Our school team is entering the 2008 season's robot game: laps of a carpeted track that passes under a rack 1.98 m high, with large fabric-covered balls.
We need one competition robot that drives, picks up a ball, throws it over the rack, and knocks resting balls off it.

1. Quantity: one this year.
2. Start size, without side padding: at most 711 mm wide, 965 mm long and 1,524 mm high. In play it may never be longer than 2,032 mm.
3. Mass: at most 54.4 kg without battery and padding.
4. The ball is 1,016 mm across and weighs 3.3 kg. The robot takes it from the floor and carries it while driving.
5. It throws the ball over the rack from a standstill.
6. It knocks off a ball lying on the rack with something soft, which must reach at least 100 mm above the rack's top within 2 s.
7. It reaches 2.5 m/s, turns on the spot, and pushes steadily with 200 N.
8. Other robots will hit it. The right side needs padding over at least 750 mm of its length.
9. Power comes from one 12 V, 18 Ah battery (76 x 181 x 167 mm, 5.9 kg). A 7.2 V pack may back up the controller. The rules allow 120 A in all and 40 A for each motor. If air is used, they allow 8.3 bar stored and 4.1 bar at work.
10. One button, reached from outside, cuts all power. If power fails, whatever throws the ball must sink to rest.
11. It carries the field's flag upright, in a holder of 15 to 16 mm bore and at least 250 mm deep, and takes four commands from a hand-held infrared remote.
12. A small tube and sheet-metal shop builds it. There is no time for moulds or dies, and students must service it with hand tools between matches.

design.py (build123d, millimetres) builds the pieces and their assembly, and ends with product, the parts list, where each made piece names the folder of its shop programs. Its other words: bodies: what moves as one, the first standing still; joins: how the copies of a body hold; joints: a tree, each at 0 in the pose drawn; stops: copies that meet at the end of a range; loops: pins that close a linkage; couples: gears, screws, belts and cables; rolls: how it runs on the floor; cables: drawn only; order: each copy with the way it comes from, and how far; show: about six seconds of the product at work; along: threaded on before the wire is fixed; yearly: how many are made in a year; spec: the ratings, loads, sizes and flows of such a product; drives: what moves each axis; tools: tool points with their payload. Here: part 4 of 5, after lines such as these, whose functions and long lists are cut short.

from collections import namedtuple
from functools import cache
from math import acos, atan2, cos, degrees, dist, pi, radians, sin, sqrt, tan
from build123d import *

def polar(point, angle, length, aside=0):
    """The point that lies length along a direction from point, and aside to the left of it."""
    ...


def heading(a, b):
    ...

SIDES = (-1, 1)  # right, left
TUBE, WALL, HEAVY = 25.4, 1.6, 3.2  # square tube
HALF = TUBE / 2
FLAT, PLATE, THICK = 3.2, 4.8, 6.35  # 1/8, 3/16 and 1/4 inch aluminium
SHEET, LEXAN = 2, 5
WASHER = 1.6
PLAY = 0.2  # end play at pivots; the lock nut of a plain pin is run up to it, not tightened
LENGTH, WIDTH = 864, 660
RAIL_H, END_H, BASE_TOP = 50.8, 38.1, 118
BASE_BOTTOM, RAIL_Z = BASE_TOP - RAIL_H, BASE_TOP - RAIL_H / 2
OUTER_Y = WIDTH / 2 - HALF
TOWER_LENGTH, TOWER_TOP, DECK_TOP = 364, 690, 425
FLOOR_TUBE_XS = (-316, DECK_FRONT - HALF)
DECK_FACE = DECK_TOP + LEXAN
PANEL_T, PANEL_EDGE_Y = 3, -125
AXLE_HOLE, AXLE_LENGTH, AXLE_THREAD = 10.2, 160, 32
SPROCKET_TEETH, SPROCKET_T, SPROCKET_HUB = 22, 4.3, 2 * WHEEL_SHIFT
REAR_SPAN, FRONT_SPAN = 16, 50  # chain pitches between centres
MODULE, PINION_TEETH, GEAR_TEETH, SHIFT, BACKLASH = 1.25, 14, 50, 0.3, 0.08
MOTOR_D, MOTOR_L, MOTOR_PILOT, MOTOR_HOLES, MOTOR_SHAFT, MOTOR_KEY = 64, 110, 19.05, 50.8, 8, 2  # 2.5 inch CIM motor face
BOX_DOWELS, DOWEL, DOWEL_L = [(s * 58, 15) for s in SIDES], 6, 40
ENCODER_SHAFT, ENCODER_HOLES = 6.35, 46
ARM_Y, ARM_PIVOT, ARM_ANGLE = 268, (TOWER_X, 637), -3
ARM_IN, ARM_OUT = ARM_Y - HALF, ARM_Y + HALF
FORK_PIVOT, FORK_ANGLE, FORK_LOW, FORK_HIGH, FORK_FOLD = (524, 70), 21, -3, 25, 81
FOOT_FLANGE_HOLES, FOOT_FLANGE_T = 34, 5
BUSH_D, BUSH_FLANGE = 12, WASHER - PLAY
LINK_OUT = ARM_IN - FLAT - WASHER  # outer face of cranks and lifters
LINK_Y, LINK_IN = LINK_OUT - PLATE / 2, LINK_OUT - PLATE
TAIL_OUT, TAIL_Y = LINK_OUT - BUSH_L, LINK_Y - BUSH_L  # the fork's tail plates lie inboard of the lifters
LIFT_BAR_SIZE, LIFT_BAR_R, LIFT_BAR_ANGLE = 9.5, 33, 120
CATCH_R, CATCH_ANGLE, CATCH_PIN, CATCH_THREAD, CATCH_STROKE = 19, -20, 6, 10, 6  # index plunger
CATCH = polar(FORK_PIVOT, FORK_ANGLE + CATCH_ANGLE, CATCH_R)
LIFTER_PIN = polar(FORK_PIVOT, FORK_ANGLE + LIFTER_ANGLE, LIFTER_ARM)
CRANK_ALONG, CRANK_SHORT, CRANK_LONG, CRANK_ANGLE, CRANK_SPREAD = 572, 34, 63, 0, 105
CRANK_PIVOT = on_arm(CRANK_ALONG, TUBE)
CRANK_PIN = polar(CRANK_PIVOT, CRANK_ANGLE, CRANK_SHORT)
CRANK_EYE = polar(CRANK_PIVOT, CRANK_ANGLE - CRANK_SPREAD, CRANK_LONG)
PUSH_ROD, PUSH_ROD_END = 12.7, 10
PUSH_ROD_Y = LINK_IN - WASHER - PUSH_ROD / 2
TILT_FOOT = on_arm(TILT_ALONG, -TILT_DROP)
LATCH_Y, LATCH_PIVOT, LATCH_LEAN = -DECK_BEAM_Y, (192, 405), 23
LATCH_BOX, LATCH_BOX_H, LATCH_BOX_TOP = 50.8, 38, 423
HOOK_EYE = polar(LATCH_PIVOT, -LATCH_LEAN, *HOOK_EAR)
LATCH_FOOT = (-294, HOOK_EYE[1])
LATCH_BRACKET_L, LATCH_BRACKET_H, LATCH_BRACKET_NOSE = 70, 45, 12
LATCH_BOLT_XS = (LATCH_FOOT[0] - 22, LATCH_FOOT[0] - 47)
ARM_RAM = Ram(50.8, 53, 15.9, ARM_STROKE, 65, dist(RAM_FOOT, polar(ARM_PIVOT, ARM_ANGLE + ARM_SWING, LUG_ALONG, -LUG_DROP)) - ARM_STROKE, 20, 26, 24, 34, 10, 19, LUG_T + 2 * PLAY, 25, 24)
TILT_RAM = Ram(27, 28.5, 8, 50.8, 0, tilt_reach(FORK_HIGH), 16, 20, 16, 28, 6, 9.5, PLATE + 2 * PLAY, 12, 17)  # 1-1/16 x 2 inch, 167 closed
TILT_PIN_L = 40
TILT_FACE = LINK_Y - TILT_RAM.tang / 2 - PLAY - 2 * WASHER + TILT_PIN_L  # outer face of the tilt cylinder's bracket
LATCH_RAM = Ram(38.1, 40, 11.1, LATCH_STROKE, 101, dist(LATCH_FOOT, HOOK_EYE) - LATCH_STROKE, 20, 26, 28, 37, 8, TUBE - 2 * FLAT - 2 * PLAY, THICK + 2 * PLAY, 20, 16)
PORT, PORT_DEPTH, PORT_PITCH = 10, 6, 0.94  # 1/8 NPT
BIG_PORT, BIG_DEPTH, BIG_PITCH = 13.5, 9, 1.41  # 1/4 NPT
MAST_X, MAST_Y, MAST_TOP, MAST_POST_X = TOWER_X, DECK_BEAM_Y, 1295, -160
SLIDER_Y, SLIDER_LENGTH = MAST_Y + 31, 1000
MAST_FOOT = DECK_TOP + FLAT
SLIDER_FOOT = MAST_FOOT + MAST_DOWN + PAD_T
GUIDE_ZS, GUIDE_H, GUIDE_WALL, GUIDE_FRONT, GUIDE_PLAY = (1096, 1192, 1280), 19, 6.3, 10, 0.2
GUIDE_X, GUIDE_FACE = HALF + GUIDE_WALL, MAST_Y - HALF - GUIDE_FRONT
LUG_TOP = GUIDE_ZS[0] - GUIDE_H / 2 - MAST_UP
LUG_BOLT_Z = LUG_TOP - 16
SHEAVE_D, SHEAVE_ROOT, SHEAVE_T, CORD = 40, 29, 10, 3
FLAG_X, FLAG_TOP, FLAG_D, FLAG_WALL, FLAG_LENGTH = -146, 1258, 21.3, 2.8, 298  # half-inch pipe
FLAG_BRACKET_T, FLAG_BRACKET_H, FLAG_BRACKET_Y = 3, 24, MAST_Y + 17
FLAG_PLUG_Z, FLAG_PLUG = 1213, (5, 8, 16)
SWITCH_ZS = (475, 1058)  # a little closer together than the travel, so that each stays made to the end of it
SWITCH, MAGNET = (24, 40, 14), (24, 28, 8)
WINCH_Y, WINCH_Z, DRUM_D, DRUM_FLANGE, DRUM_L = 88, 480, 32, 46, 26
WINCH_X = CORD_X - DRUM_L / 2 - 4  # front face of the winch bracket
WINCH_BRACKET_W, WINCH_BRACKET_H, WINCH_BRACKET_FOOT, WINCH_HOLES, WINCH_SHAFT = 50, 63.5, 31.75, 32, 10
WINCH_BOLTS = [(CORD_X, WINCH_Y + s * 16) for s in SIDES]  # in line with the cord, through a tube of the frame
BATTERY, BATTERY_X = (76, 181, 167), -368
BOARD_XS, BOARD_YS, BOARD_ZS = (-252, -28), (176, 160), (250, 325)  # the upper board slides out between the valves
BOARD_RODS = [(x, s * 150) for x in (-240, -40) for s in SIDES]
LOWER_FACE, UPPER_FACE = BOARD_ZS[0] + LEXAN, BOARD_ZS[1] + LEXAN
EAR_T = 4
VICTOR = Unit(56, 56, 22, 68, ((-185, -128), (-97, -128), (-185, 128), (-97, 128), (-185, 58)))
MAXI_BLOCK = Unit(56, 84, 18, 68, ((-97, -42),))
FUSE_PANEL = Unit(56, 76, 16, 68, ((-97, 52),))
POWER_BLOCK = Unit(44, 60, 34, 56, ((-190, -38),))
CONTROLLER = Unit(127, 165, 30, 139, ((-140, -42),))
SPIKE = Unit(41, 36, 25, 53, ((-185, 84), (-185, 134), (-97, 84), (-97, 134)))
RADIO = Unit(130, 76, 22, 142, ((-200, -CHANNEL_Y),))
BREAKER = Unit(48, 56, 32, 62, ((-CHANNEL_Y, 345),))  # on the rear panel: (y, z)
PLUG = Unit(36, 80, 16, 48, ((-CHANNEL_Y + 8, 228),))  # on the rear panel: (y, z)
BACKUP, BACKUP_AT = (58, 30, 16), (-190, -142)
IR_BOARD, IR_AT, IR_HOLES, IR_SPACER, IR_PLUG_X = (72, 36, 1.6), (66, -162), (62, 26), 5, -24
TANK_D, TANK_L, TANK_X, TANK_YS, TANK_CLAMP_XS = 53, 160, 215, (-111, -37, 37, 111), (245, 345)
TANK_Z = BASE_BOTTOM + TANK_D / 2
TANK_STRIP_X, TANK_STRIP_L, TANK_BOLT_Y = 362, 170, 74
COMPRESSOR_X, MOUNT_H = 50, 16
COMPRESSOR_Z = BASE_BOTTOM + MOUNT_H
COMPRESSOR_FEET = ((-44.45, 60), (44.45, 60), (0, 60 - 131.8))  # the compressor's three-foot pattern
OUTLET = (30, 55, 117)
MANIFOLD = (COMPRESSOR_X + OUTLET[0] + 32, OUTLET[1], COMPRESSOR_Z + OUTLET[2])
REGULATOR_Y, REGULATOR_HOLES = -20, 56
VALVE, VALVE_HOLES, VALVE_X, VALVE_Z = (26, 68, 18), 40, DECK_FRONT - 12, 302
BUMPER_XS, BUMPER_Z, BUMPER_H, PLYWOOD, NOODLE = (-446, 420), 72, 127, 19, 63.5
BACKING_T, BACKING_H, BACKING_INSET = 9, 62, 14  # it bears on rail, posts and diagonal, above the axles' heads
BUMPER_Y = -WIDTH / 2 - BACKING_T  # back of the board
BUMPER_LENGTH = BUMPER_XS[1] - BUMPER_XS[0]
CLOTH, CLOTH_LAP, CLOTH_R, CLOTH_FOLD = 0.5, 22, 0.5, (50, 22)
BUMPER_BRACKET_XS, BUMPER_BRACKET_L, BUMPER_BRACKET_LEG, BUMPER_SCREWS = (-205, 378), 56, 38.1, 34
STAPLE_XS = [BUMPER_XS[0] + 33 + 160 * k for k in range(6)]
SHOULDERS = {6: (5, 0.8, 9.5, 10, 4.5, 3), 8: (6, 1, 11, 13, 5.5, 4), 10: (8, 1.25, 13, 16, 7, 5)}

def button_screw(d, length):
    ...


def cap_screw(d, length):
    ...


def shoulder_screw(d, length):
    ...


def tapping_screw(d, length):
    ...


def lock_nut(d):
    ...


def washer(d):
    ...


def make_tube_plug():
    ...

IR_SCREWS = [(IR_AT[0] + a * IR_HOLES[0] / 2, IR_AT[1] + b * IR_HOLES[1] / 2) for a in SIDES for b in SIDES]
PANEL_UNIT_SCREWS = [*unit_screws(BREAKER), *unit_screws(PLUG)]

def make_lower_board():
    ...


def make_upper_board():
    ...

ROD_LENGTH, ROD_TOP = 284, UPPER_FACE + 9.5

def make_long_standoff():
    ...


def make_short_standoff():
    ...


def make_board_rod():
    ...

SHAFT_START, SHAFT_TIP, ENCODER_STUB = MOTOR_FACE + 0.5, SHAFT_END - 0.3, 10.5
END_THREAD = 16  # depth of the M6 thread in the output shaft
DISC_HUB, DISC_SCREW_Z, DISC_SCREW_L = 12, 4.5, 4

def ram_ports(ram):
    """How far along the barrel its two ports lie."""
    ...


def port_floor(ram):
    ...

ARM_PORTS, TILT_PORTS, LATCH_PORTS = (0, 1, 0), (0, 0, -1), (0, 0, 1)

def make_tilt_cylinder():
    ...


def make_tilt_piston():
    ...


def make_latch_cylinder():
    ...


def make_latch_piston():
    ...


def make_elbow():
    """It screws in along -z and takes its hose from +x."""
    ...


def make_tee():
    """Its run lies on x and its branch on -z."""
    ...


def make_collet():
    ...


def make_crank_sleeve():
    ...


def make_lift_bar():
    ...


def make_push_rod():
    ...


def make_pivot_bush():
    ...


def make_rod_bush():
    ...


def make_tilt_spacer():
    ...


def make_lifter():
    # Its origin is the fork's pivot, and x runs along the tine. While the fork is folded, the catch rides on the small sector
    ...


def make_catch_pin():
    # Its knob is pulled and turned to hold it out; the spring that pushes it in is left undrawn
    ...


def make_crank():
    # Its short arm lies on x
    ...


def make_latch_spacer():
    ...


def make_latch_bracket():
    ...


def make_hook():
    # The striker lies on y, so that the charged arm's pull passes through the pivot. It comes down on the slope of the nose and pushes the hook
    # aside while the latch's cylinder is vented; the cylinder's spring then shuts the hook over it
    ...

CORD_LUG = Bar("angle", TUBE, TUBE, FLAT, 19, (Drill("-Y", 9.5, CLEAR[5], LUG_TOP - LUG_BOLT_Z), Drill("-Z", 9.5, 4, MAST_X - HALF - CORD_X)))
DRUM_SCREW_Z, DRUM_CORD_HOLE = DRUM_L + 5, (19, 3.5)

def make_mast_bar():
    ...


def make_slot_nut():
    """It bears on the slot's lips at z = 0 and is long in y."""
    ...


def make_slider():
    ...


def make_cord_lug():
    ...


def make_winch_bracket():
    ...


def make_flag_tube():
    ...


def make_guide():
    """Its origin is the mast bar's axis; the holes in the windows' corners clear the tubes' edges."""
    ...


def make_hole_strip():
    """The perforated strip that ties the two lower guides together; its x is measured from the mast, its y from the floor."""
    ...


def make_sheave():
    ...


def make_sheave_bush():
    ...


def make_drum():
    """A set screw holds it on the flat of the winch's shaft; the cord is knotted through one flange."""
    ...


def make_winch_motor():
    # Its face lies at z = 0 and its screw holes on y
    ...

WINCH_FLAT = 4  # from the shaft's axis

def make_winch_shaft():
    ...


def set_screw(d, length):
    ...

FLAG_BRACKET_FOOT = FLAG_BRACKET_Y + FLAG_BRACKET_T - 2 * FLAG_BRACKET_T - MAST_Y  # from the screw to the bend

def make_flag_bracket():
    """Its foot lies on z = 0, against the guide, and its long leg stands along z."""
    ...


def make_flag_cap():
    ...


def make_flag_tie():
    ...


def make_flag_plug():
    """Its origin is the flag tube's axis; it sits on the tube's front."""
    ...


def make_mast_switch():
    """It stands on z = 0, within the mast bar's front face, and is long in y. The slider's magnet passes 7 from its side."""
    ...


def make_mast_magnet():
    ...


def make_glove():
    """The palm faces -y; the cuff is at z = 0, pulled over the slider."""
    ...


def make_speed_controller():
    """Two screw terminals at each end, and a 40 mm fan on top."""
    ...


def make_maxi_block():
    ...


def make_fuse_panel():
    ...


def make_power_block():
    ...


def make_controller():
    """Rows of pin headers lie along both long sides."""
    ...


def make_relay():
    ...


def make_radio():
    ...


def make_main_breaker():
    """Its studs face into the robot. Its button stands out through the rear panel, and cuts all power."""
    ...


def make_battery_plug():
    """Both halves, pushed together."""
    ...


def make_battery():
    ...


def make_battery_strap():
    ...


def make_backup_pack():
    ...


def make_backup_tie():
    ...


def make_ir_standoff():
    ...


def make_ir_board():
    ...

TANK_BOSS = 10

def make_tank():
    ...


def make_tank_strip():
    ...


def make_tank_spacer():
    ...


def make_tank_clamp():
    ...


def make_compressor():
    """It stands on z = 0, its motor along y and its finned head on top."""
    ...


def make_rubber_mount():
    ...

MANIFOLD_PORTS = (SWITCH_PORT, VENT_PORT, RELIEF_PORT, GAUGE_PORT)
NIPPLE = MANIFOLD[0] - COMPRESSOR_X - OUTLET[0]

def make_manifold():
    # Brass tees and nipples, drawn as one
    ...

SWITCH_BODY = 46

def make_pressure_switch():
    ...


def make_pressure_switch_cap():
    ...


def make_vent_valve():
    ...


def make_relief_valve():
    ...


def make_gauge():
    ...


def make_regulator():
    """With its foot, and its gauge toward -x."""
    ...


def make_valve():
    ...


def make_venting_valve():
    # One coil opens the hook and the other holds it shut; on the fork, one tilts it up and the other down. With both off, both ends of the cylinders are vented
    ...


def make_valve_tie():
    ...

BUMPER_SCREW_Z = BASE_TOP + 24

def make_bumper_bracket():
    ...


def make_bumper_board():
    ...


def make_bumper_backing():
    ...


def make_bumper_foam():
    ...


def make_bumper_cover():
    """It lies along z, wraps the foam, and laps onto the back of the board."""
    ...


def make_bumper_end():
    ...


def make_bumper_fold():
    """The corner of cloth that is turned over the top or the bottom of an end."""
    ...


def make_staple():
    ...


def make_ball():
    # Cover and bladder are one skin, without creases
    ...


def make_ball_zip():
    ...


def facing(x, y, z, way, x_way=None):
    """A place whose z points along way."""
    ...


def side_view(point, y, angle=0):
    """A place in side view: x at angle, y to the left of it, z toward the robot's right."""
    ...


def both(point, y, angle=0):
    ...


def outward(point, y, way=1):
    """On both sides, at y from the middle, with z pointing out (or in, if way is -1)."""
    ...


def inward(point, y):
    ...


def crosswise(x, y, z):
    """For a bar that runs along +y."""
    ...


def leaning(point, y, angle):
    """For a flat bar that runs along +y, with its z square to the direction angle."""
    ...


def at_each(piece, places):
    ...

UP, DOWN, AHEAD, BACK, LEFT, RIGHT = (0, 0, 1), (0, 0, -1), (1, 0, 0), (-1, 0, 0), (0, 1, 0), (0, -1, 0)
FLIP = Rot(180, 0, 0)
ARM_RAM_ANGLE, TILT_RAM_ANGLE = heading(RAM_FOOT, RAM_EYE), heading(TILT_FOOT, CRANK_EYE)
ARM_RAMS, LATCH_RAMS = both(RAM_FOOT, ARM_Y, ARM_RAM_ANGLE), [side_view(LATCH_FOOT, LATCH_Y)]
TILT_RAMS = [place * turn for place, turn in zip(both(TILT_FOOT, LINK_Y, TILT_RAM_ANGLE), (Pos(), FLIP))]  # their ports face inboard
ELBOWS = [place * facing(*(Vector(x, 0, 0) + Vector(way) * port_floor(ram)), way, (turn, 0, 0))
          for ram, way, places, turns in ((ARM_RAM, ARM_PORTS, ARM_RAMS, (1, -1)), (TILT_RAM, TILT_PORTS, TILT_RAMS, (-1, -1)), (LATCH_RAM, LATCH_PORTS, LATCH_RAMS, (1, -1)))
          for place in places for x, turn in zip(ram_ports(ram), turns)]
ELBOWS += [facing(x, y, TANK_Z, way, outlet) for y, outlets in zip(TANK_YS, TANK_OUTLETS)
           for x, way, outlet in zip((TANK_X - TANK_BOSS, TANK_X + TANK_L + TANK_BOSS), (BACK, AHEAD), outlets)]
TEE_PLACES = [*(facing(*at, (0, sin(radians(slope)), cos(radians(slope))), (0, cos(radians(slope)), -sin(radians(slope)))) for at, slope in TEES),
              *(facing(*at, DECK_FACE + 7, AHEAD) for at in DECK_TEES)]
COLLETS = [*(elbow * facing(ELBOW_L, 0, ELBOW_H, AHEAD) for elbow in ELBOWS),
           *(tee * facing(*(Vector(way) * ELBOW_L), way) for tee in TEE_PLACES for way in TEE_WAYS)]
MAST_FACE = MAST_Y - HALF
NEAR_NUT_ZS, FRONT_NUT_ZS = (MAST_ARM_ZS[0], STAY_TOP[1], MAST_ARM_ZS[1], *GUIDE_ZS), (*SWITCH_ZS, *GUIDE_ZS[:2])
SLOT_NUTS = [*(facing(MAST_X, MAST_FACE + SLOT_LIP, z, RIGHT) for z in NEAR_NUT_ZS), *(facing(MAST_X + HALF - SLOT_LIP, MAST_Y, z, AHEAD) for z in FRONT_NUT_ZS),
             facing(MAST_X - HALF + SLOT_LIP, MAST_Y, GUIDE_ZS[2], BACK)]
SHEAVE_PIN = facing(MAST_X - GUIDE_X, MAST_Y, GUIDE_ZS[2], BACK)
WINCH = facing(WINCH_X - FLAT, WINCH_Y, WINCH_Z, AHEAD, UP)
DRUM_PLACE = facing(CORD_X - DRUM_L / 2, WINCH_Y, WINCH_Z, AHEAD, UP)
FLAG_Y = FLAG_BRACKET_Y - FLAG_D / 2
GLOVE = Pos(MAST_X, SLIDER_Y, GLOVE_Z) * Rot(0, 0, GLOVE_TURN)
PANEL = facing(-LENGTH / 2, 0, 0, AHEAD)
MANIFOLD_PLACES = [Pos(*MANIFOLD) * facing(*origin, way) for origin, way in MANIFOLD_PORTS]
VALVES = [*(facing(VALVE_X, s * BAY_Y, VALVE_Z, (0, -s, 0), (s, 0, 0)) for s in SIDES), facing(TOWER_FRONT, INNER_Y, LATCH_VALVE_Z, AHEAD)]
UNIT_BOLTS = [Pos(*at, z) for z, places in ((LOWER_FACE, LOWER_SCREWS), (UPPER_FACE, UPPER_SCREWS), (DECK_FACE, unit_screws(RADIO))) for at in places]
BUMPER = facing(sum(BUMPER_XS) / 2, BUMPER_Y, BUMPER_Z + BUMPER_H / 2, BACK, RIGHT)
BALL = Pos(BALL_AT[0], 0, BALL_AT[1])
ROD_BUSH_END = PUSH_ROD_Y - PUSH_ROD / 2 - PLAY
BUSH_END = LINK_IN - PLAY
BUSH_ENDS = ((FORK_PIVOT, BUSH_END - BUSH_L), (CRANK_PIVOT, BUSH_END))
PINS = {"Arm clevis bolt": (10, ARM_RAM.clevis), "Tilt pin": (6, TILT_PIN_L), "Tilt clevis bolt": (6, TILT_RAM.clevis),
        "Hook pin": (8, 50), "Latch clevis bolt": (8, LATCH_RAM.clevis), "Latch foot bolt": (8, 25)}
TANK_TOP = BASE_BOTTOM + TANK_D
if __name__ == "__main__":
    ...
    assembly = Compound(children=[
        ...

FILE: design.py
        *at_each(make_catch_pin(), inward(CATCH, TAIL_OUT)),  # Catch pin
        *at_each(button_screw(8, 65), outward(FORK_PIVOT, ARM_OUT + PLATE + FOOT_FLANGE_T)),  # Fork pin
        # tilt linkage
        *at_each(make_lifter(), both(FORK_PIVOT, LINK_Y, FORK_ANGLE)),  # Lifter
        leaning(polar(FORK_PIVOT, FORK_ANGLE + LIFT_BAR_ANGLE, LIFT_BAR_R), -LINK_IN, FORK_ANGLE + LIFT_BAR_ANGLE) * make_lift_bar(),  # Lift bar-1
        *at_each(make_crank(), both(CRANK_PIVOT, LINK_Y, CRANK_ANGLE)),  # Crank
        *at_each(button_screw(8, 50), outward(CRANK_PIVOT, ARM_OUT)),  # Crank pin
        *at_each(make_crank_sleeve(), [facing(CRANK_PIVOT[0], s * ARM_Y - HALF, CRANK_PIVOT[1], LEFT) for s in SIDES]),  # Crank sleeve
        *at_each(make_pivot_bush(), [*(place for at in (FORK_PIVOT, CRANK_PIVOT) for place in inward(at, ARM_IN - FLAT)), *inward(FORK_PIVOT, BUSH_END)]),  # Pivot bush
        *at_each(washer(8), [place for at, y in (*BUSH_ENDS, (CRANK_PIVOT, ARM_IN), (CRANK_PIVOT, ARM_IN - WASHER)) for place in inward(at, y)]),  # Pivot washer
        *at_each(lock_nut(8), [place for at, y in BUSH_ENDS for place in inward(at, y - WASHER)]),  # Pivot nut
        *at_each(make_push_rod(), both(polar(LIFTER_PIN, heading(LIFTER_PIN, CRANK_PIN), -PUSH_ROD_END), PUSH_ROD_Y, heading(LIFTER_PIN, CRANK_PIN))),  # Push rod
        *at_each(button_screw(6, 30), [place for at in (LIFTER_PIN, CRANK_PIN) for place in outward(at, LINK_OUT)]),  # Rod pin
        *at_each(make_rod_bush(), [place for at in (LIFTER_PIN, CRANK_PIN) for place in inward(at, LINK_IN)]),  # Rod bush
        *at_each(washer(6), [place for at in (LIFTER_PIN, CRANK_PIN) for place in inward(at, ROD_BUSH_END)]),  # Rod washer
        *at_each(lock_nut(6), [place for at in (LIFTER_PIN, CRANK_PIN) for place in inward(at, ROD_BUSH_END - WASHER)]),  # Rod nut
        *at_each(make_tilt_cylinder(), TILT_RAMS),  # Tilt cylinder
        *at_each(make_tilt_piston(), both(CRANK_EYE, LINK_Y, TILT_RAM_ANGLE)),  # Tilt piston
        *at_each(make_tilt_spacer(), inward(TILT_FOOT, TILT_FACE - PLATE)),  # Tilt spacer
        *at_each(washer(6), [*outward(TILT_FOOT, TILT_FACE), *outward(TILT_FOOT, TILT_FACE + WASHER - TILT_PIN_L)]),  # Tilt pin washer
        *at_each(shoulder_screw(*PINS["Tilt pin"]), outward(TILT_FOOT, TILT_FACE + WASHER)),  # Tilt pin
        *at_each(lock_nut(5), inward(TILT_FOOT, TILT_FACE + WASHER - TILT_PIN_L)),  # Tilt pin nut
        *at_each(shoulder_screw(*PINS["Tilt clevis bolt"]), outward(CRANK_EYE, LINK_Y + TILT_RAM.clevis / 2)),  # Tilt clevis bolt
        *at_each(lock_nut(5), inward(CRANK_EYE, LINK_Y - TILT_RAM.clevis / 2)),  # Tilt clevis nut
        # latch
        side_view(LATCH_PIVOT, LATCH_Y, -LATCH_LEAN) * make_hook(),  # Hook-1
        *at_each(make_latch_spacer(), [facing(LATCH_PIVOT[0], LATCH_Y + s * (THICK / 2 + PLAY), LATCH_PIVOT[1], (0, s, 0)) for s in SIDES]),  # Latch spacer
        side_view(LATCH_PIVOT, LATCH_Y - LATCH_BOX / 2) * shoulder_screw(*PINS["Hook pin"]),  # Hook pin-1
        side_view(LATCH_PIVOT, LATCH_Y + LATCH_BOX / 2) * FLIP * lock_nut(6),  # Hook pin nut-1
        *at_each(make_latch_cylinder(), LATCH_RAMS),  # Latch cylinder
        side_view(HOOK_EYE, LATCH_Y) * make_latch_piston(),  # Latch piston-1
        side_view(HOOK_EYE, LATCH_Y - LATCH_RAM.clevis / 2) * shoulder_screw(*PINS["Latch clevis bolt"]),  # Latch clevis bolt-1
        side_view(HOOK_EYE, LATCH_Y + LATCH_RAM.clevis / 2) * FLIP * lock_nut(6),  # Latch clevis nut-1
        Pos(LATCH_FOOT[0] + LATCH_BRACKET_NOSE - LATCH_BRACKET_L, LATCH_Y, DECK_FACE) * make_latch_bracket(),  # Latch bracket-1
        side_view(LATCH_FOOT, LATCH_Y - HALF) * shoulder_screw(*PINS["Latch foot bolt"]),  # Latch foot bolt-1
        side_view(LATCH_FOOT, LATCH_Y + HALF) * FLIP * lock_nut(6),  # Latch foot nut-1
        *at_each(button_screw(6, 45), [Pos(x, LATCH_Y, DECK_FACE + FLAT) for x in LATCH_BOLT_XS]),  # Latch bracket bolt
        *at_each(lock_nut(6), [facing(x, LATCH_Y, DECK_TOP - TUBE, DOWN) for x in LATCH_BOLT_XS]),  # Latch bracket nut
        # mast
        Pos(MAST_X, MAST_Y, MAST_FOOT) * make_mast_bar(),  # Mast bar-1
        *at_each(make_slot_nut(), SLOT_NUTS),  # Slot nut
        *at_each(button_screw(5, 10), [*(facing(MAST_X, MAST_FACE - FLAT, z, RIGHT) for z in NEAR_NUT_ZS[:3]), *(facing(MAST_X + HALF + 3, MAST_Y, z, AHEAD) for z in SWITCH_ZS)]),  # Mast screw
        *at_each(make_guide(), [Pos(MAST_X, MAST_Y, z) for z in GUIDE_ZS]),  # Guide
        side_view((MAST_X, 0), GUIDE_FACE) * make_hole_strip(),  # Hole strip-1
        *at_each(cap_screw(5, 20), [facing(MAST_X, GUIDE_FACE - FLAT, z, RIGHT) for z in GUIDE_ZS[:2]]),  # Strip screw
        *at_each(cap_screw(5, 16), [facing(MAST_X, GUIDE_FACE, GUIDE_ZS[2], RIGHT), *(facing(MAST_X + GUIDE_X + FLAG_BRACKET_T, MAST_Y, z, AHEAD) for z in GUIDE_ZS[:2])]),  # Guide screw
        SHEAVE_PIN * make_sheave_bush(),  # Sheave bush-1
        SHEAVE_PIN * Pos(0, 0, BUSH_FLANGE + PLAY) * make_sheave(),  # Sheave-1
        SHEAVE_PIN * Pos(0, 0, BUSH_FLANGE + SHEAVE_T + 2 * PLAY) * button_screw(5, 25),  # Sheave screw-1
        side_view((MAST_X, SLIDER_FOOT), SLIDER_Y, 90) * make_slider(),  # Slider-1
        facing(MAST_X, SLIDER_Y, SLIDER_FOOT, DOWN) * make_tube_plug(),  # Slider pad-1
        facing(MAST_X - HALF, SLIDER_Y + CORD_LUG.length / 2, LUG_TOP, DOWN, RIGHT) * make_cord_lug(),  # Cord lug-1
        facing(MAST_X - HALF - FLAT, SLIDER_Y, LUG_BOLT_Z, BACK) * button_screw(5, 45),  # Lug bolt-1
        facing(MAST_X + HALF, SLIDER_Y, LUG_BOLT_Z, AHEAD) * make_mast_magnet(),  # Mast magnet-1
        facing(MAST_X + HALF + MAGNET[2], SLIDER_Y, LUG_BOLT_Z, AHEAD) * lock_nut(5),  # Lug nut-1
        GLOVE * make_glove(),  # Glove-1
        *at_each(make_mast_switch(), [facing(MAST_X + HALF, MAST_Y, z, AHEAD) for z in SWITCH_ZS]),  # Mast switch
        *at_each(make_flag_bracket(), [facing(MAST_X + GUIDE_X, MAST_Y + FLAG_BRACKET_FOOT, z, AHEAD) for z in GUIDE_ZS[:2]]),  # Flag bracket
        side_view((FLAG_X, FLAG_TOP - FLAG_LENGTH), FLAG_Y, 90) * make_flag_tube(),  # Flag tube-1
        Pos(FLAG_X, FLAG_Y, FLAG_TOP - FLAG_LENGTH) * make_flag_cap(),  # Flag cap-1
        Pos(FLAG_X, FLAG_Y, FLAG_PLUG_Z) * make_flag_plug(),  # Flag plug-1
        *at_each(make_flag_tie(), [facing(FLAG_X, FLAG_BRACKET_Y + FLAG_BRACKET_T, z, RIGHT, UP) for z in GUIDE_ZS[:2]]),  # Flag tie
        facing(WINCH_X - FLAT, WINCH_Y + WINCH_BRACKET_W / 2, DECK_FACE, UP, RIGHT) * make_winch_bracket(),  # Winch bracket-1
        *at_each(button_screw(6, 45), [Pos(x, y, DECK_FACE + FLAT) for x, y in WINCH_BOLTS]),  # Winch bolt
        *at_each(lock_nut(6), [facing(x, y, DECK_TOP - TUBE, DOWN) for x, y in WINCH_BOLTS]),  # Winch nut
        WINCH * make_winch_motor(),  # Winch motor-1
        WINCH * make_winch_shaft(),  # Winch shaft-1
        *at_each(button_screw(4, 12), [WINCH * Pos(0, s * WINCH_HOLES / 2, FLAT) for s in SIDES]),  # Winch screw
        DRUM_PLACE * make_drum(),  # Drum-1
        DRUM_PLACE * facing(WINCH_FLAT + 8, 0, DRUM_SCREW_Z, AHEAD) * set_screw(5, 8),  # Set screw-1
        # electrics
        Pos(BATTERY_X, 0, BASE_BOTTOM) * make_battery(),  # Battery-1
        Pos(BATTERY_X, 0, BASE_BOTTOM - SHEET) * make_battery_strap(),  # Battery strap-1
        PANEL * Pos(*BREAKER.places[0]) * make_main_breaker(),  # Main breaker-1
        PANEL * Pos(*PLUG.places[0]) * make_battery_plug(),  # Battery plug-1
        *at_each(button_screw(4, 16), [PANEL * Pos(*at, EAR_T) for at in PANEL_UNIT_SCREWS]),  # Breaker bolt
        *at_each(lock_nut(4), [PANEL * Pos(*at, -PANEL_T) * FLIP for at in PANEL_UNIT_SCREWS]),  # Breaker nut
        Pos(0, 0, BOARD_ZS[0]) * make_lower_board(),  # Lower board-1
        Pos(0, 0, BOARD_ZS[1]) * make_upper_board(),  # Upper board-1
        *at_each(make_long_standoff(), [side_view((x, BASE_BOTTOM), y, 90) for x, y in BOARD_RODS]),  # Long standoff
        *at_each(make_short_standoff(), [side_view((x, LOWER_FACE), y, 90) for x, y in BOARD_RODS]),  # Short standoff
        *at_each(make_board_rod(), [Pos(x, y, ROD_TOP) for x, y in BOARD_RODS]),  # Board rod
        *at_each(lock_nut(6), [facing(x, y, z, way) for z, way in ((UPPER_FACE, UP), (BASE_BOTTOM - SHEET, DOWN)) for x, y in BOARD_RODS]),  # Board nut
        *at_each(make_speed_controller(), [Pos(*at, LOWER_FACE) for at in VICTOR.places]),  # Speed controller
        Pos(*MAXI_BLOCK.places[0], LOWER_FACE) * make_maxi_block(),  # Maxi block-1
        Pos(*FUSE_PANEL.places[0], LOWER_FACE) * make_fuse_panel(),  # Fuse panel-1
        Pos(*POWER_BLOCK.places[0], LOWER_FACE) * make_power_block(),  # Power block-1
        Pos(*CONTROLLER.places[0], UPPER_FACE) * make_controller(),  # Controller-1
        *at_each(make_relay(), [Pos(*at, UPPER_FACE) for at in SPIKE.places]),  # Relay
        Pos(*RADIO.places[0], DECK_FACE) * make_radio(),  # Radio-1
        *at_each(button_screw(4, 16), [place * Pos(0, 0, EAR_T) for place in UNIT_BOLTS]),  # Unit bolt
        *at_each(lock_nut(4), [place * Pos(0, 0, -LEXAN) * FLIP for place in UNIT_BOLTS]),  # Unit nut
        Pos(*BACKUP_AT, UPPER_FACE) * make_backup_pack(),  # Backup pack-1
        Pos(*BACKUP_AT, BOARD_ZS[1]) * Rot(0, 0, 90) * make_backup_tie(),  # Backup tie-1
        Pos(*IR_AT, DECK_FACE + IR_SPACER) * make_ir_board(),  # IR board-1
        *at_each(make_ir_standoff(), [Pos(*at, DECK_FACE) for at in IR_SCREWS]),  # IR standoff
        *at_each(button_screw(3, 18), [Pos(*at, DECK_FACE + IR_SPACER + IR_BOARD[2]) for at in IR_SCREWS]),  # IR screw
        *at_each(lock_nut(3), [facing(*at, DECK_TOP, DOWN) for at in IR_SCREWS]),  # IR nut
        # air
        *at_each(make_tank(), [facing(TANK_X, y, TANK_Z, AHEAD) for y in TANK_YS]),  # Tank
        *at_each(make_tank_clamp(), [Pos(x, y, BASE_BOTTOM - SHEET) for y in TANK_YS for x in TANK_CLAMP_XS]),  # Tank clamp
        crosswise(TANK_STRIP_X, -TANK_STRIP_L / 2, TANK_TOP + FLAT / 2) * make_tank_strip(),  # Tank strip-1
        *at_each(make_tank_spacer(), both((TANK_STRIP_X, BASE_BOTTOM), TANK_BOLT_Y, 90)),  # Tank spacer
        *at_each(cap_screw(5, 65), [Pos(TANK_STRIP_X, s * TANK_BOLT_Y, TANK_TOP + FLAT) for s in SIDES]),  # Tank bolt
        *at_each(lock_nut(5), [facing(TANK_STRIP_X, s * TANK_BOLT_Y, BASE_BOTTOM - SHEET, DOWN) for s in SIDES]),  # Tank nut
        Pos(COMPRESSOR_X, 0, COMPRESSOR_Z) * make_compressor(),  # Compressor-1
        *at_each(make_rubber_mount(), [Pos(COMPRESSOR_X + x, y, BASE_BOTTOM) for x, y in COMPRESSOR_FEET]),  # Rubber mount
        *at_each(button_screw(5, 10), [Pos(COMPRESSOR_X + x, y, COMPRESSOR_Z + EAR_T) for x, y in COMPRESSOR_FEET]),  # Compressor screw
        *at_each(button_screw(5, 8), [facing(COMPRESSOR_X + x, y, BASE_BOTTOM - SHEET, DOWN) for x, y in COMPRESSOR_FEET]),  # Mount screw
        Pos(*MANIFOLD) * make_manifold(),  # Manifold-1
        MANIFOLD_PLACES[0] * make_pressure_switch(),  # Pressure switch-1
        MANIFOLD_PLACES[0] * Pos(0, 0, SWITCH_BODY) * make_pressure_switch_cap(),  # Pressure switch cap-1
        MANIFOLD_PLACES[1] * make_vent_valve(),  # Vent valve-1
        MANIFOLD_PLACES[2] * make_relief_valve(),  # Relief valve-1
        MANIFOLD_PLACES[3] * make_gauge(),  # Gauge-1
        Pos(FLOOR_TUBE_XS[1], REGULATOR_Y, BASE_BOTTOM + TUBE) * make_regulator(),  # Regulator-1
        *at_each(tapping_screw(3.5, 13), [Pos(FLOOR_TUBE_XS[1], REGULATOR_Y + s * REGULATOR_HOLES / 2, BASE_BOTTOM + TUBE + EAR_T) for s in SIDES]),  # Regulator screw
        VALVES[0] * make_valve(),  # Valve-1
        VALVES[1] * make_venting_valve(),  # Fork valve-1
        VALVES[2] * make_venting_valve(),  # Latch valve-1
        *at_each(tapping_screw(3.5, 25), [valve * Pos(0, s * VALVE_HOLES / 2, VALVE[2]) for valve in VALVES[:2] for s in SIDES]),  # Valve screw
        *at_each(make_valve_tie(), [VALVES[2] * Pos(0, s * 12, -TUBE) * Rot(0, 0, 90) for s in SIDES]),  # Valve tie
        *at_each(make_elbow(), ELBOWS),  # Elbow
        *at_each(make_tee(), TEE_PLACES),  # Tee
        *at_each(make_collet(), COLLETS),  # Collet
        # bumper and ball
        Pos(BUMPER_XS[0], BUMPER_Y - PLYWOOD / 2, BUMPER_Z + BUMPER_H / 2) * make_bumper_board(),  # Bumper board-1
        Pos(BUMPER_XS[0] + BACKING_INSET, BUMPER_Y + BACKING_T / 2, BUMPER_Z + BUMPER_H / 2) * make_bumper_backing(),  # Bumper backing-1
        *at_each(make_bumper_foam(), [Pos(BUMPER_XS[0], BUMPER_Y - PLYWOOD - NOODLE / 2, BUMPER_Z + NOODLE * k) for k in (0.5, 1.5)]),  # Bumper foam
        BUMPER * make_bumper_cover(),  # Bumper cover-1
        *at_each(make_bumper_end(), [BUMPER * Pos(0, 0, z) for z in (BUMPER_LENGTH / 2, -BUMPER_LENGTH / 2 - CLOTH)]),  # Bumper end
        *at_each(make_bumper_fold(), [BUMPER * Pos(0, 0, s * (BUMPER_LENGTH + 3 * CLOTH) / 2) * turn for s in (1, -1) for turn in (Pos(), FLIP)]),  # Bumper fold
        *at_each(make_staple(), [facing(x, BUMPER_Y + CLOTH, BUMPER_Z + z, LEFT) for x in STAPLE_XS for z in (CLOTH_LAP - 8, BUMPER_H - CLOTH_LAP + 8)]),  # Staple
        *at_each(make_bumper_bracket(), [Pos(x - BUMPER_BRACKET_L / 2, -WIDTH / 2, BASE_TOP) for x in BUMPER_BRACKET_XS]),  # Bumper bracket
        *at_each(tapping_screw(4.8, 25), [facing(x + s * BUMPER_SCREWS / 2, FLAT - WIDTH / 2, BUMPER_SCREW_Z, LEFT) for x in BUMPER_BRACKET_XS for s in SIDES]),  # Bumper screw
        *at_each(button_screw(6, 65), [facing(x, -OUTER_Y, BASE_BOTTOM, DOWN) for x in BUMPER_BRACKET_XS]),  # Bumper bolt
        *at_each(lock_nut(6), [Pos(x, -OUTER_Y, BASE_TOP + FLAT) for x in BUMPER_BRACKET_XS]),  # Bumper nut
        BALL * make_ball(),  # Ball-1
        BALL * make_ball_zip(),  # Ball zip-1
    ])


# ================================================================ the product
def copies(piece, *numbers):
    return [f"{piece}-{k}" for k in numbers]


def run(piece, last, first=1):
    return copies(piece, *range(first, last + 1))


def each(number, *pieces):
    return [f"{piece}-{number}" for piece in pieces]


def made(material, finish, *names, **more):
    return {name: {"folder": name.lower().replace(" ", "_"), "material": material, "finish": finish, **more} for name in names}


def standard(size, *names):
    return {name: {"bought": size, **({"finish": "zinc steel"} if size.startswith("ISO") else {})} for name in names}


def bought(what, finish, grams, material="ABS", **more):
    return {"bought": what, "finish": finish, "material": material, "grams": grams, **more}


def thread(d, pitch, start, end, male=False):
    return {"male": male, "d": d, "pitch": pitch, "from": list(start), "to": list(end)}


def port(origin, way, big=True):
    d, depth, pitch = (BIG_PORT, BIG_DEPTH + 2, BIG_PITCH) if big else (PORT, PORT_DEPTH + 1, PORT_PITCH)
    return thread(d, pitch, origin, Vector(origin) - Vector(way) * depth)

def ram_threads(ram, way):
    return [port(Vector(x, 0, 0) + Vector(way) * port_floor(ram), way, False) for x in ram_ports(ram)]


def shoulder_pin(d, length):
    size, pitch, threaded, head, high, _ = SHOULDERS[d]
    grams = round(0.0062 * (d**2 * length + size**2 * threaded + head**2 * high))
    return bought(f"shoulder screw {d} x {length}, M{size}", "blackened steel", grams, HARD, threads=[thread(size, pitch, (0, 0, -length), (0, 0, -length - threaded), True)])


STUB = [thread(BIG_PORT, BIG_PITCH, (0, 0, 0), (0, 0, -BIG_DEPTH), True)]
ALUMINIUM, BLACK, STEEL, HARD, BRASS = "aluminium 6061-T6", "black plastic", "mild steel S235", "alloy steel 42CrMo4", "brass C360"
ARM_CYLINDER, TILT_CYLINDER, LATCH_CYLINDER = (
    f"double-acting air cylinder {ram.bore:.0f} x {ram.stroke:.0f} with pivot end{options} and clevis"
    for ram, options in ((ARM_RAM, ", stop tube, adjustable air cushions"), (TILT_RAM, ""), (LATCH_RAM, ", extending spring of 40 N")))
PLUNGER = "spring index plunger M10 x 1 with a hardened 6 mm pin and a rest position"
GAME_BALL = "40 inch game ball, zipped fabric cover on a bladder"
CIM, GEARMOTOR = "2.5 inch CIM brushed motor 12 V 337 W", "brushed gear motor 12 V 120 W, 48:1"

PIECES = {
    **made(ALUMINIUM, "aluminium", "Outer rail", "Inner rail", "Front member", "Rear member", "Battery stop", "Floor tube", "Tower post", "Rear post", "Top rail", "Shelf rail", "Middle rail",
           "Latch beam", "Winch beam", "Deck rail", "Deck tube", "Panel tie", "Tie", "Deck post", "Diagonal", "Knee brace", "Inner brace", "Mast post", "Mast tie", "Mast arm", "Mast stay",
           "Mast step", "Latch housing", "Gusset", "Deck gusset", "Hanger", "Crush sleeve", "Rail sleeve", "Crank sleeve", "Brace sleeve", "Pan spacer", "Hub spacer", "Sprocket ring",
           "Short axle spacer", "Long axle spacer", "Output plate", "Motor plate", "Gearbox spacer", "Pilot ring", "Shaft spacer", "End washer", "Outer ram spacer", "Inner ram spacer",
           "Lower beam", "Upper beam", "Arm hub", "Ram lug", "Strut", "Cross tube", "Brace", "Outer foot plate", "Inner foot plate", "Tilt bracket", "Striker bar", "Tine", "Doubler",
           "Tip strip", "Fork bar", "Tail plate", "Lifter", "Lift bar", "Crank", "Push rod", "Tilt spacer", "Latch spacer", "Latch bracket", "Slider", "Cord lug", "Hole strip",
           "Winch bracket", "Drum", "Long standoff", "Short standoff", "Tank strip", "Tank spacer", "Bumper bracket"),
    **made("aluminium 6063-T6", "aluminium", "Mast bar"),
    **made("aluminium 5052-H32", "aluminium", "Belly pan", "Heel", "Flag bracket"),
    **made("steel C45", "steel", "Hook", "Striker", "Fork stop"),
    **made("phosphor bronze", "bronze", "Tine bush", "Pivot bush", "Rod bush", "Sheave bush"),
    **made("acetal (POM)", "#d8d8d2 plastic", "Guide", "Sheave", "Arm stop", "IR standoff"),
    **made("PC", "#56565a plastic", "Lower board", "Upper board", "Deck", "Radio shelf"),
    **made("PC", "#a8a2ae plastic", "Rear panel"),
    **made("PVC", "#efe4d8 plastic", "Flag tube"),
    **made("plywood", "plywood", "Bumper board", "Bumper backing"),
    **made("foam", "#3a7fd0 foam", "Bumper foam"),
    **made("fabric", "#c9302a fabric", "Bumper cover", "Bumper end", "Bumper fold"),
    **made("FR4", "green", "IR board"),
    **standard("RIVET 4x3.6", "Gusset rivet"), **standard("RIVET 4x6.4", "Foot rivet"), **standard("RIVET 3x19", "Tip rivet"),
    **standard("TAPPING 3.5x13", "Deck screw", "Regulator screw"), **standard("TAPPING 3.5x25", "Valve screw"), **standard("TAPPING 4.8x13", "Pan screw", "Panel screw", "Frame screw"),
    **standard("TAPPING 4.8x25", "Stop screw", "Long pan screw", "Bumper screw"), **standard("TAPPING 4.8x32", "Sprocket screw"),
    **standard("ISO7380 M3x8", "Encoder screw"), **standard("ISO7380 M3x18", "IR screw"),
    **standard("ISO7380 M4x10", "Foot screw"), **standard("ISO7380 M4x12", "Winch screw"), **standard("ISO7380 M4x16", "Breaker bolt", "Unit bolt"),
    **standard("ISO7380 M5x8", "Mount screw"), **standard("ISO7380 M5x10", "Mast screw", "Compressor screw"), **standard("ISO7380 M5x12", "Short bolt"),
    **standard("ISO7380 M5x25", "Sheave screw", "Fork bar screw"), **standard("ISO7380 M5x30", "Doubler bolt", "Tip bolt"),
    **standard("ISO7380 M5x45", "Gearbox screw", "Lug bolt"), **standard("ISO4762 M5x65", "Tank bolt"),
    **standard("ISO7380 M6x16", "End screw"), **standard("ISO7380 M6x20", "Flange bolt"), **standard("ISO7380 M6x30", "Rod pin"),
    **standard("ISO7380 M6x40", "Gearbox bolt", "Hanger bolt"), **standard("ISO7380 M6x45", "Latch bracket bolt", "Winch bolt", "Fork stop bolt"),
    **standard("ISO7380 M6x50", "Brace bolt"), **standard("ISO7380 M6x65", "Bumper bolt"),
    **standard("ISO7380 M8x35", "Striker bolt"), **standard("ISO7380 M8x50", "Crank pin"), **standard("ISO7380 M8x65", "Fork pin"),
    **standard("ISO4762 M5x14", "Motor screw"), **standard("ISO4762 M5x16", "Guide screw"), **standard("ISO4762 M5x20", "Strip screw"), **standard("ISO4762 M12x110", "Arm axle"),
    **standard("ISO4026 M5x8", "Set screw"), **standard("ISO4026 M3x4", "Disc screw"), **standard(f"ROD M6x{ROD_LENGTH}", "Board rod"), **standard(f"ISO2338 {DOWEL}x{DOWEL_L}", "Dowel"),
    **standard("ISO10511 M3", "IR nut"), **standard("ISO10511 M4", "Breaker nut", "Unit nut"),
    **standard("ISO7040 M5", "Doubler nut", "Tip nut", "Lug nut", "Short bolt nut", "Tank nut", "Tilt pin nut", "Tilt clevis nut"),
    **standard("ISO7040 M6", "Gearbox nut", "Hanger nut", "Flange nut", "Brace nut", "Rod nut", "Board nut", "Bumper nut", "Latch bracket nut", "Winch nut", "Fork stop nut",
               "Hook pin nut", "Latch clevis nut", "Latch foot nut"),
    **standard("ISO7040 M8", "Striker nut", "Pivot nut", "Arm clevis nut"), **standard("ISO7040 M10", "Axle nut"), **standard("ISO7040 M12", "Arm axle nut"),
    **standard("ISO7089 M6", "Brace washer", "Rod washer", "Hanger washer", "Fork stop washer", "Tilt pin washer"), **standard("ISO7089 M8", "Pivot washer"),
    **standard("BEARING 6902", "Wheel bearing inner", "Wheel bearing outer"),
    **{name: shoulder_pin(*size) for name, size in PINS.items()},
    "Axle bolt": bought(f"hexagon bolt M10 x {AXLE_LENGTH} with a plain shank, grade 10.9", "zinc steel", 110, "bolt steel 23MnB4",
                        threads=[thread(10, 1.5, (0, 0, AXLE_THREAD - AXLE_LENGTH), (0, 0, -AXLE_LENGTH), True)]),
    "Catch": bought(PLUNGER, "blackened steel", 11, STEEL, threads=[thread(CATCH_THREAD, 1, (0, 0, PLATE), (0, 0, 0), True)]),
    "Catch pin": bought(PLUNGER, BLACK, 10, "steel C45"),
    "Post plug": bought("push-in plug for 1 inch square tube", BLACK, 4, "LDPE"),
    "Beam plug": bought("white push-in plug for 1 inch square tube", "white plastic", 4, "LDPE"),
    "Slider pad": bought("push-in foot for 1 inch square tube", "black rubber", 5, "rubber"),
    "Grommet": bought("open rubber grommet for a 40 mm hole", "black rubber", 5, "rubber"),
    "Tip cap": bought("domed plug for 3/4 inch square tube", BLACK, 5, "LDPE"),
    "Rear wheel": bought("6 inch wheel with rubber tread", BLACK, 170, "PC"),
    "Tread": bought("6 inch wheel with rubber tread", "#4c4a44 rubber", 110, "rubber"),
    "Omni wheel": bought("6 inch double omni wheel", "#1e1c1e rubber", 480, "PC"),
    "Wheel sprocket": bought("plate sprocket ANSI 35, 22 teeth", "aluminium", 30, "aluminium 7075-T6"),
    "Drive sprocket": bought("hub sprocket ANSI 35, 22 teeth, 1/2 inch hexagon bore", "aluminium", 55, "aluminium 7075-T6"),
    "Rear chain": bought(f"roller chain ANSI 35, {2 * REAR_SPAN + SPROCKET_TEETH} links", "blackened steel", 170, STEEL),
    "Front chain": bought(f"roller chain ANSI 35, {2 * FRONT_SPAN + SPROCKET_TEETH} links", "blackened steel", 380, STEEL),
    "Shaft bearing inner": bought("flanged ball bearing FR8ZZ, 1/2 inch hexagon bore", "steel", 6, "bearing steel 100Cr6"),
    "Shaft bearing outer": bought("flanged ball bearing FR8ZZ, 1/2 inch hexagon bore", "steel", 18, "bearing steel 100Cr6"),
    "Output shaft": bought("kit gearbox output shaft, 1/2 inch hexagon, quenched and tempered", "steel", 105, HARD, threads=[thread(6, 1, (0, 0, SHAFT_TIP), (0, 0, SHAFT_TIP - END_THREAD))]),
    "Cluster shaft": bought(f"kit gearbox cluster shaft, {PINION_TEETH} teeth, hardened", "steel", 55, HARD),
    "Gear": bought(f"spur gear, {GEAR_TEETH} teeth, 1/2 inch hexagon bore, hardened", "steel", 215, HARD),
    "Motor pinion": bought(f"motor pinion, {PINION_TEETH} teeth, 8 mm keyed bore, hardened", "steel", 18, HARD),
    "Drive motor": bought(CIM, "black paint", 1230, STEEL, threads=[thread(5, 0.8, (0, s * MOTOR_HOLES / 2, 0), (0, s * MOTOR_HOLES / 2, -9)) for s in SIDES]),
    "Drive motor shaft": bought(CIM, "steel", 50, "steel C45"),
    "Encoder": bought("optical kit encoder 5 V, 250 lines", BLACK, 8),
    "Encoder disc": bought("optical kit encoder 5 V, 250 lines", "aluminium", 2, ALUMINIUM, threads=[thread(3, 0.5, (0, DISC_HUB / 2, DISC_SCREW_Z), (0, ENCODER_SHAFT / 2, DISC_SCREW_Z))]),
    "Flange bearing": bought("self-aligning two-bolt flange ball bearing, 12 mm bore", "zinc", 65, "zinc"),
    "Flange bearing inner": bought("self-aligning two-bolt flange ball bearing, 12 mm bore", "steel", 20, "bearing steel 100Cr6"),
    "Foot flange": bought("two-bolt flange plain bearing, 8 mm bore", BLACK, 4, "PA6"),
    "Arm cylinder": bought(ARM_CYLINDER, "stainless steel", 720, "stainless steel 304", threads=ram_threads(ARM_RAM, ARM_PORTS)),
    "Arm piston": bought(ARM_CYLINDER, "chrome", 720, "stainless steel 304"),
    "Tilt cylinder": bought(TILT_CYLINDER, "stainless steel", 110, "stainless steel 304", threads=ram_threads(TILT_RAM, TILT_PORTS)),
    "Tilt piston": bought(TILT_CYLINDER, "chrome", 70, "stainless steel 304"),
    "Latch cylinder": bought(LATCH_CYLINDER, "stainless steel", 370, "stainless steel 304", threads=ram_threads(LATCH_RAM, LATCH_PORTS)),
    "Latch piston": bought(LATCH_CYLINDER, "chrome", 300, "stainless steel 304"),
    "Elbow": bought("push-in fitting for 1/4 inch tube", BLACK, 12, "PA6", threads=[thread(PORT, PORT_PITCH, (0, 0, 0), (0, 0, -PORT_DEPTH), True)]),
    "Tee": bought("push-in fitting for 1/4 inch tube", BLACK, 8, "PA6"),
    "Collet": bought("push-in fitting for 1/4 inch tube", "#f0561e plastic", 1, "acetal (POM)"),
    "Slot nut": bought("T-slot nut M5", "zinc steel", 4, STEEL, threads=[thread(5, 0.8, (0, 0, 0), (0, 0, -3.5))]),
    "Glove": bought("lace-up boxing glove", "#5e2a30 leather", 400, "foam"),
    "Mast switch": bought("reed switch, dry contact, normally open, 20 mm range, with a two-pin plug", BLACK, 15),
    "Mast magnet": bought("actuating magnet for a reed switch, in a case", BLACK, 15),
    "Flag plug": bought("three-pin socket for the field's lap lamp, 5 V", BLACK, 1),
    "Flag cap": bought("cap for half-inch PVC pipe", "#efe4d8 plastic", 10, "PVC"),
    "Flag tie": bought("cable tie 5 mm", "white plastic", 1, "PA6", flexible=True),
    "Backup tie": bought("cable tie 5 mm", "white plastic", 1, "PA6", flexible=True),
    "Valve tie": bought("cable tie 5 mm", "white plastic", 1, "PA6", flexible=True),
    "Winch motor": bought(GEARMOTOR, "steel", 420, STEEL, threads=[thread(4, 0.7, (0, s * WINCH_HOLES / 2, 0), (0, s * WINCH_HOLES / 2, -10)) for s in SIDES]),
    "Winch shaft": bought(GEARMOTOR, "steel", 60, "steel C45"),
    "Battery": bought("sealed lead-acid battery 12 V 18 Ah", "#2a2a2c plastic", 5900),
    "Battery strap": bought("25 mm hook-and-loop strap", "black fabric", 20, "fabric", flexible=True),
    "Main breaker": bought("panel-mount main circuit breaker and switch 120 A", "#3a3638 plastic", 130),
    "Battery plug": bought("two-pole battery connector SB50, mated pair", "#c82028 plastic", 90, "PC"),
    "Speed controller": bought("fan-cooled speed controller 12 V 40 A", "#202022 plastic", 115),
    "Maxi block": bought("breaker block with four 40 A breakers", "#3a3a40 plastic", 260),
    "Fuse panel": bought("breaker panel with six 20 and 30 A breakers", BLACK, 150),
    "Power block": bought("two-pole power distribution block 120 A", "#6a6a6c plastic", 180),
    "Controller": bought("robot controller 12 V with PWM, relay and sensor ports", "#1c1c1e plastic", 340),
    "Relay": bought("H-bridge relay module 12 V 20 A", "#23252e plastic", 55),
    "Radio": bought("radio modem 900 MHz", "#a6a8a6 plastic", 180),
    "Backup pack": bought("NiMH backup battery 7.2 V", "#2f66c4 plastic", 80),
    "Tank": bought("air tank 51 x 152, 17 bar", "polished stainless steel", 400, "stainless steel 304",
                   threads=[port((0, 0, -TANK_BOSS), DOWN, False), port((0, 0, TANK_L + TANK_BOSS), UP, False)]),
    "Tank clamp": bought("hose clamp 12 mm wide", "stainless steel", 12, "stainless steel 304", flexible=True),
    "Compressor": bought("piston air compressor 12 V 130 W, 8.3 bar", "#77776f paint", 2150, "aluminium A380", threads=[port(OUTLET, AHEAD)]),
    "Rubber mount": bought("rubber vibration mount 18 x 16, M5", "black rubber", 10, "rubber NR", threads=[thread(5, 0.8, (0, 0, a), (0, 0, b)) for a, b in ((0, 7), (MOUNT_H, MOUNT_H - 7))]),
    "Manifold": bought("brass tees and nipples 1/4 NPT with a push-in outlet", "brass", 300, BRASS,
                       threads=[*(port(*at) for at in MANIFOLD_PORTS), thread(BIG_PORT, BIG_PITCH, (-NIPPLE, 0, 0), (-NIPPLE - BIG_DEPTH, 0, 0), True)]),
    "Pressure switch": bought("pressure switch 6.5 to 7.9 bar", "brass", 95, BRASS, threads=STUB),
    "Pressure switch cap": bought("pressure switch 6.5 to 7.9 bar", BLACK, 15),
    "Vent valve": bought("hand vent valve 1/4 NPT", "brass", 60, BRASS, threads=STUB),
    "Relief valve": bought("adjustable relief valve, set to 8.1 bar", "brass", 35, BRASS, threads=STUB),
    "Gauge": bought("pressure gauge 11 bar", "black paint", 60, STEEL, threads=STUB),
    "Regulator": bought("relieving air regulator 4.1 bar with gauge, foot and push-in ports", "#b4b4a6 paint", 260, "zinc"),
    "Valve": bought("5/2 solenoid valve 12 V 1 W, spring return, Cv 0.75, with hand override, push-in ports and exhaust throttles", BLACK, 110, "aluminium A380"),
    **{name: bought("5/3 solenoid valve 12 V 1 W, two coils, spring-centred to exhaust, Cv 0.75, with hand overrides, push-in ports and exhaust throttles", BLACK, 120, "aluminium A380")
       for name in ("Fork valve", "Latch valve")},
    "Staple": bought("staple 12 x 10", "zinc steel", 0.2, STEEL),
    "Ball": bought(GAME_BALL, "#bd2430 fabric", 3290, "fabric", prop=True),
    "Ball zip": bought(GAME_BALL, "#dcd6cc fabric", 10, "fabric", prop=True),
}

SIDE_NAMES = {1: "right", 2: "left"}  # copy 1 of a pair is on the right, copy 2 on the left
SIDE_SIGNS = {1: -1, 2: 1}


def pair(piece, k):
    """The two copies on side k, of a piece that has four, side by side."""
    return copies(piece, 2 * k - 1, 2 * k)


def twice(piece, k):
    """The two copies on side k, of a piece that has two pairs."""
    return copies(piece, k, k + 2)


def wheel_parts(w):
    return [*each(w, "Sprocket ring", "Wheel sprocket"), *pair("Wheel bearing outer", w), *run("Sprocket screw", 6 * w, 6 * w - 5)]


def fittings(ram):
    return [*pair("Elbow", ram), *pair("Collet", ram)]


ELBOW_COUNT, TEE_COUNT = len(ELBOWS), len(TEE_PLACES)


def tee_collets(n):
    return run("Collet", ELBOW_COUNT + 3 * n, ELBOW_COUNT + 3 * n - 2)


BODIES = {
    "frame": ["Outer rail-1"],
    "arm": [*(name for k in (1, 2) for name in each(k, "Lower beam", "Upper beam", "Beam plug", "Arm hub", "Ram lug", "Strut", "Brace", "Foot flange", "Tilt bracket", "Striker bar",
                                                    "Arm axle", "Arm axle nut", "Outer foot plate", "Inner foot plate", "Fork pin", "Crank pin", "Crank sleeve", "Tilt spacer", "Tilt pin", "Tilt pin nut",
                                                    "Foot rivet", "Fork stop", "Fork stop washer", "Fork stop bolt", "Fork stop nut")),
            *each(1, "Cross tube", "Striker", "Striker bolt", "Striker nut"), *run("Pivot washer", 8), *run("Brace washer", 8), *run("Pivot bush", 6), *run("Short bolt", 4, 3), *run("Short bolt nut", 4, 3),
            *(name for piece in ("Flange bearing inner", "Tilt pin washer", "Brace sleeve", "Brace bolt", "Brace nut", "Tine bush", "Foot screw", "Pivot nut") for name in run(piece, 4))],
    "lifter": [*run("Lifter", 2), "Lift bar-1", *run("Rod pin", 2), *run("Rod bush", 2), *run("Rod washer", 2), *run("Rod nut", 2)],
    "fork": [*(name for k in (1, 2) for name in each(k, "Tine", "Heel", "Doubler", "Tip bolt", "Tip nut", "Tip cap", "Tip rivet", "Tail plate", "Fork bar screw", "Catch")), "Tip strip-1", "Fork bar-1",
             *run("Doubler bolt", 4), *run("Doubler nut", 4)],
    "ball": ["Ball-1", "Ball zip-1"],
    "hook": ["Hook-1"],
    "latch barrel": ["Latch cylinder-1", *fittings(5)],
    "latch rod": each(1, "Latch piston", "Latch clevis bolt", "Latch clevis nut"),
    "slider": each(1, "Slider", "Slider pad", "Cord lug", "Lug bolt", "Mast magnet", "Lug nut", "Glove"),
    "drum": each(1, "Winch shaft", "Drum", "Set screw"),
    "sheave": ["Sheave-1"],
}
for k, side in SIDE_NAMES.items():
    BODIES |= {
        f"{side} rear wheel": [*each(k, "Rear wheel", "Tread"), *wheel_parts(k)],
        f"{side} front wheel": [f"Omni wheel-{k}", *wheel_parts(k + 2)],
        f"{side} output": [*each(k, "Output shaft", "Gear", "Shaft spacer", "End washer", "End screw", "Encoder disc", "Disc screw"), *twice("Drive sprocket", k),
                           *pair("Shaft bearing inner", 2 * k - 1)],
        f"{side} cluster": [f"Cluster shaft-{k}", f"Gear-{k + 2}", *pair("Shaft bearing inner", 2 * k)],
        f"{side} rotor a": each(2 * k - 1, "Drive motor shaft", "Motor pinion"),
        f"{side} rotor b": each(2 * k, "Drive motor shaft", "Motor pinion"),
        f"{side} arm barrel": [f"Arm cylinder-{k}", *fittings(k)],
        f"{side} arm rod": each(k, "Arm piston", "Arm clevis bolt", "Arm clevis nut"),
        f"{side} push rod": [f"Push rod-{k}"],
        f"{side} crank": [f"Crank-{k}", *each(k + 2, "Rod pin", "Rod bush", "Rod washer", "Rod nut")],
        f"{side} catch pin": [f"Catch pin-{k}"],
        f"{side} tilt barrel": [f"Tilt cylinder-{k}", *fittings(k + 2)],
        f"{side} tilt rod": each(k, "Tilt piston", "Tilt clevis bolt", "Tilt clevis nut"),
    }


def joined(how, piece, *others):
    return [[piece, other, how] for other in others]


def welded(piece, *others):
    return joined("weld", piece, *others)


def posts(f):
    return each(f, "Rear post", "Tower post")


# All welds are TIG. The four tower frames are numbered from the right; each has a rear post, and a tower post at its front.
BASE_RAILS = ("Outer rail-1", "Inner rail-1", "Inner rail-2", "Outer rail-2")
MIDDLE_RAILS = ("Shelf rail-1", "Shelf rail-2", "Middle rail-1", "Middle rail-2")
JOINS = [
    *welded("Front member-1", *BASE_RAILS), *welded("Rear member-1", *BASE_RAILS, *run("Rear post", 4)),
    *welded("Battery stop-1", *BASE_RAILS[1:3]), *welded("Floor tube-1", *BASE_RAILS[1:3]),
    *(join for f in (1, 2, 3, 4) for join in (*welded(BASE_RAILS[f - 1], f"Tower post-{f}"), *welded(f"Top rail-{f}", *posts(f)), *welded(MIDDLE_RAILS[f - 1], *posts(f)))),
    *welded("Deck tube-1", *copies("Rear post", 2, 3)), *welded("Deck tube-2", *copies("Tower post", 2, 3)), *welded("Deck tube-3", *run("Deck post", 2)),
    *welded("Panel tie-1", *pair("Rear post", 1)), *welded("Tie-1", *pair("Tower post", 1)), *welded("Tie-2", *pair("Rear post", 2)), *welded("Tie-3", *pair("Tower post", 2)),
    *welded("Latch beam-1", *run("Deck tube", 2), "Winch beam-1"), *welded("Middle rail-3", *run("Deck tube", 2), "Winch beam-1", "Mast post-1", "Mast stay-1", "Mast step-1"),
    *welded("Mast step-1", "Middle rail-1"), *welded("Mast post-1", "Mast tie-1", *run("Mast arm", 2)), *welded("Mast tie-1", "Top rail-3"),
    *welded("Latch housing-1", "Deck tube-3"), *welded("Lift bar-1", *run("Lifter", 2)), *welded("Fork bar-1", *run("Tail plate", 2)),
    *welded("Cross tube-1", *run("Lower beam", 2), *run("Striker bar", 2)),
    *(join for n in range(1, 9) for join in (*joined("press", f"Post plug-{n}", posts((n + 1) // 2)[1 - n % 2]),
                                             *joined("press", f"Wheel bearing outer-{n}", ("Rear wheel-1", "Rear wheel-2", "Omni wheel-1", "Omni wheel-2")[(n - 1) // 2]),
                                             *joined("press", f"Shaft bearing outer-{n}", f"{'Output' if n % 2 else 'Motor'} plate-{(n + 3) // 4}"),
                                             *joined("clamp", f"Tank clamp-{n}", f"Tank-{(n + 1) // 2}"))),
    *(join for n in range(1, 5) for join in (*joined("glue", f"Motor pinion-{n}", f"Drive motor shaft-{n}"), *joined("glue", f"Pilot ring-{n}", f"Drive motor-{n}"),
                                             *joined("press", f"Dowel-{n}", f"Motor plate-{(n + 1) // 2}"), *joined("sew", f"Bumper fold-{n}", f"Bumper end-{(n + 1) // 2}"))),
    # Every screw in a tapped hole is set with thread-locking compound; only those that turn with a shaft are listed
    *(join for k in (1, 2) for join in (*joined("glue", f"End screw-{k}", f"Output shaft-{k}"), *joined("glue", f"Disc screw-{k}", f"Encoder disc-{k}"))),
    *joined("glue", "Set screw-1", "Drum-1"),
    *joined("press", "Slider-1", "Slider pad-1"), *joined("tie", "Glove-1", "Slider-1"), *joined("glue", "Flag tube-1", "Flag cap-1", "Flag plug-1"),
    *joined("tie", "Battery strap-1", "Battery-1"), *joined("tie", "Backup tie-1", "Backup pack-1"),
    *joined("glue", "Bumper board-1", "Bumper backing-1", *run("Bumper foam", 2)), *joined("sew", "Bumper cover-1", *run("Bumper end", 2)),
    # The switch's cap and the fittings' release collets come snapped in by their makers; the tees of the air lines hang on their hoses
    *joined("press", "Pressure switch-1", "Pressure switch cap-1"),
    *(join for n in range(1, ELBOW_COUNT + 1) for join in joined("press", f"Elbow-{n}", f"Collet-{n}")),
    *(join for n in range(1, TEE_COUNT + 1) for join in joined("press", f"Tee-{n}", *tee_collets(n))),
]
for k, (outer_post, inner_post, middle_rail) in {1: (1, 2, "Shelf rail-1"), 2: (4, 3, "Middle rail-2")}.items():
    JOINS += [
        *welded(f"Deck post-{k}", f"Inner rail-{k}", f"Deck rail-{k}"), *welded(f"Deck rail-{k}", f"Tower post-{inner_post}"),
        *welded(f"Diagonal-{k}", f"Tower post-{outer_post}", f"Outer rail-{k}"), *welded(f"Knee brace-{k}", f"Rear post-{outer_post}", middle_rail),
        *welded(f"Inner brace-{k}", *each(k, "Deck rail", "Inner rail")),
        *welded(f"Lower beam-{k}", *each(k, "Upper beam", "Arm hub", "Ram lug", "Strut", "Tilt bracket")), *welded(f"Strut-{k}", *each(k, "Outer foot plate", "Inner foot plate")),
        *welded(f"Tine-{k}", f"Heel-{k}"), *welded(f"Tilt bracket-{k}", f"Tilt spacer-{k}"), *joined("press", f"Beam plug-{k}", f"Upper beam-{k}"),
        *joined("tie", f"Flag tie-{k}", "Flag tube-1"), *joined("tie", f"Valve tie-{k}", "Latch valve-1", "Tower post-3"),
    ]


def spot(point, y):
    return [point[0], y, point[1]]


def hinge(name, on, moves, point, y, axis=RIGHT, **more):
    return {"name": name, "type": "hinge", "on": on, "moves": moves, "at": spot(point, y), "axis": axis, **more}


def piston(name, on, moves, ram, foot, eye, y):
    out = dist(foot, eye) - ram.closed
    return {"name": name, "type": "slide", "on": on, "moves": moves, "at": spot(eye, y), "axis": spot(polar((0, 0), heading(foot, eye), 1), 0), "range": [-out, ram.stroke - out]}


def pin(first, second, point, y):
    return {"between": [first, second], "at": spot(point, y), "axis": RIGHT}


BALL_THROW, BALL_ON_FLOOR, BALL_WAY = 1500, 42, spot(polar((0, 0), 95, 1), 0)
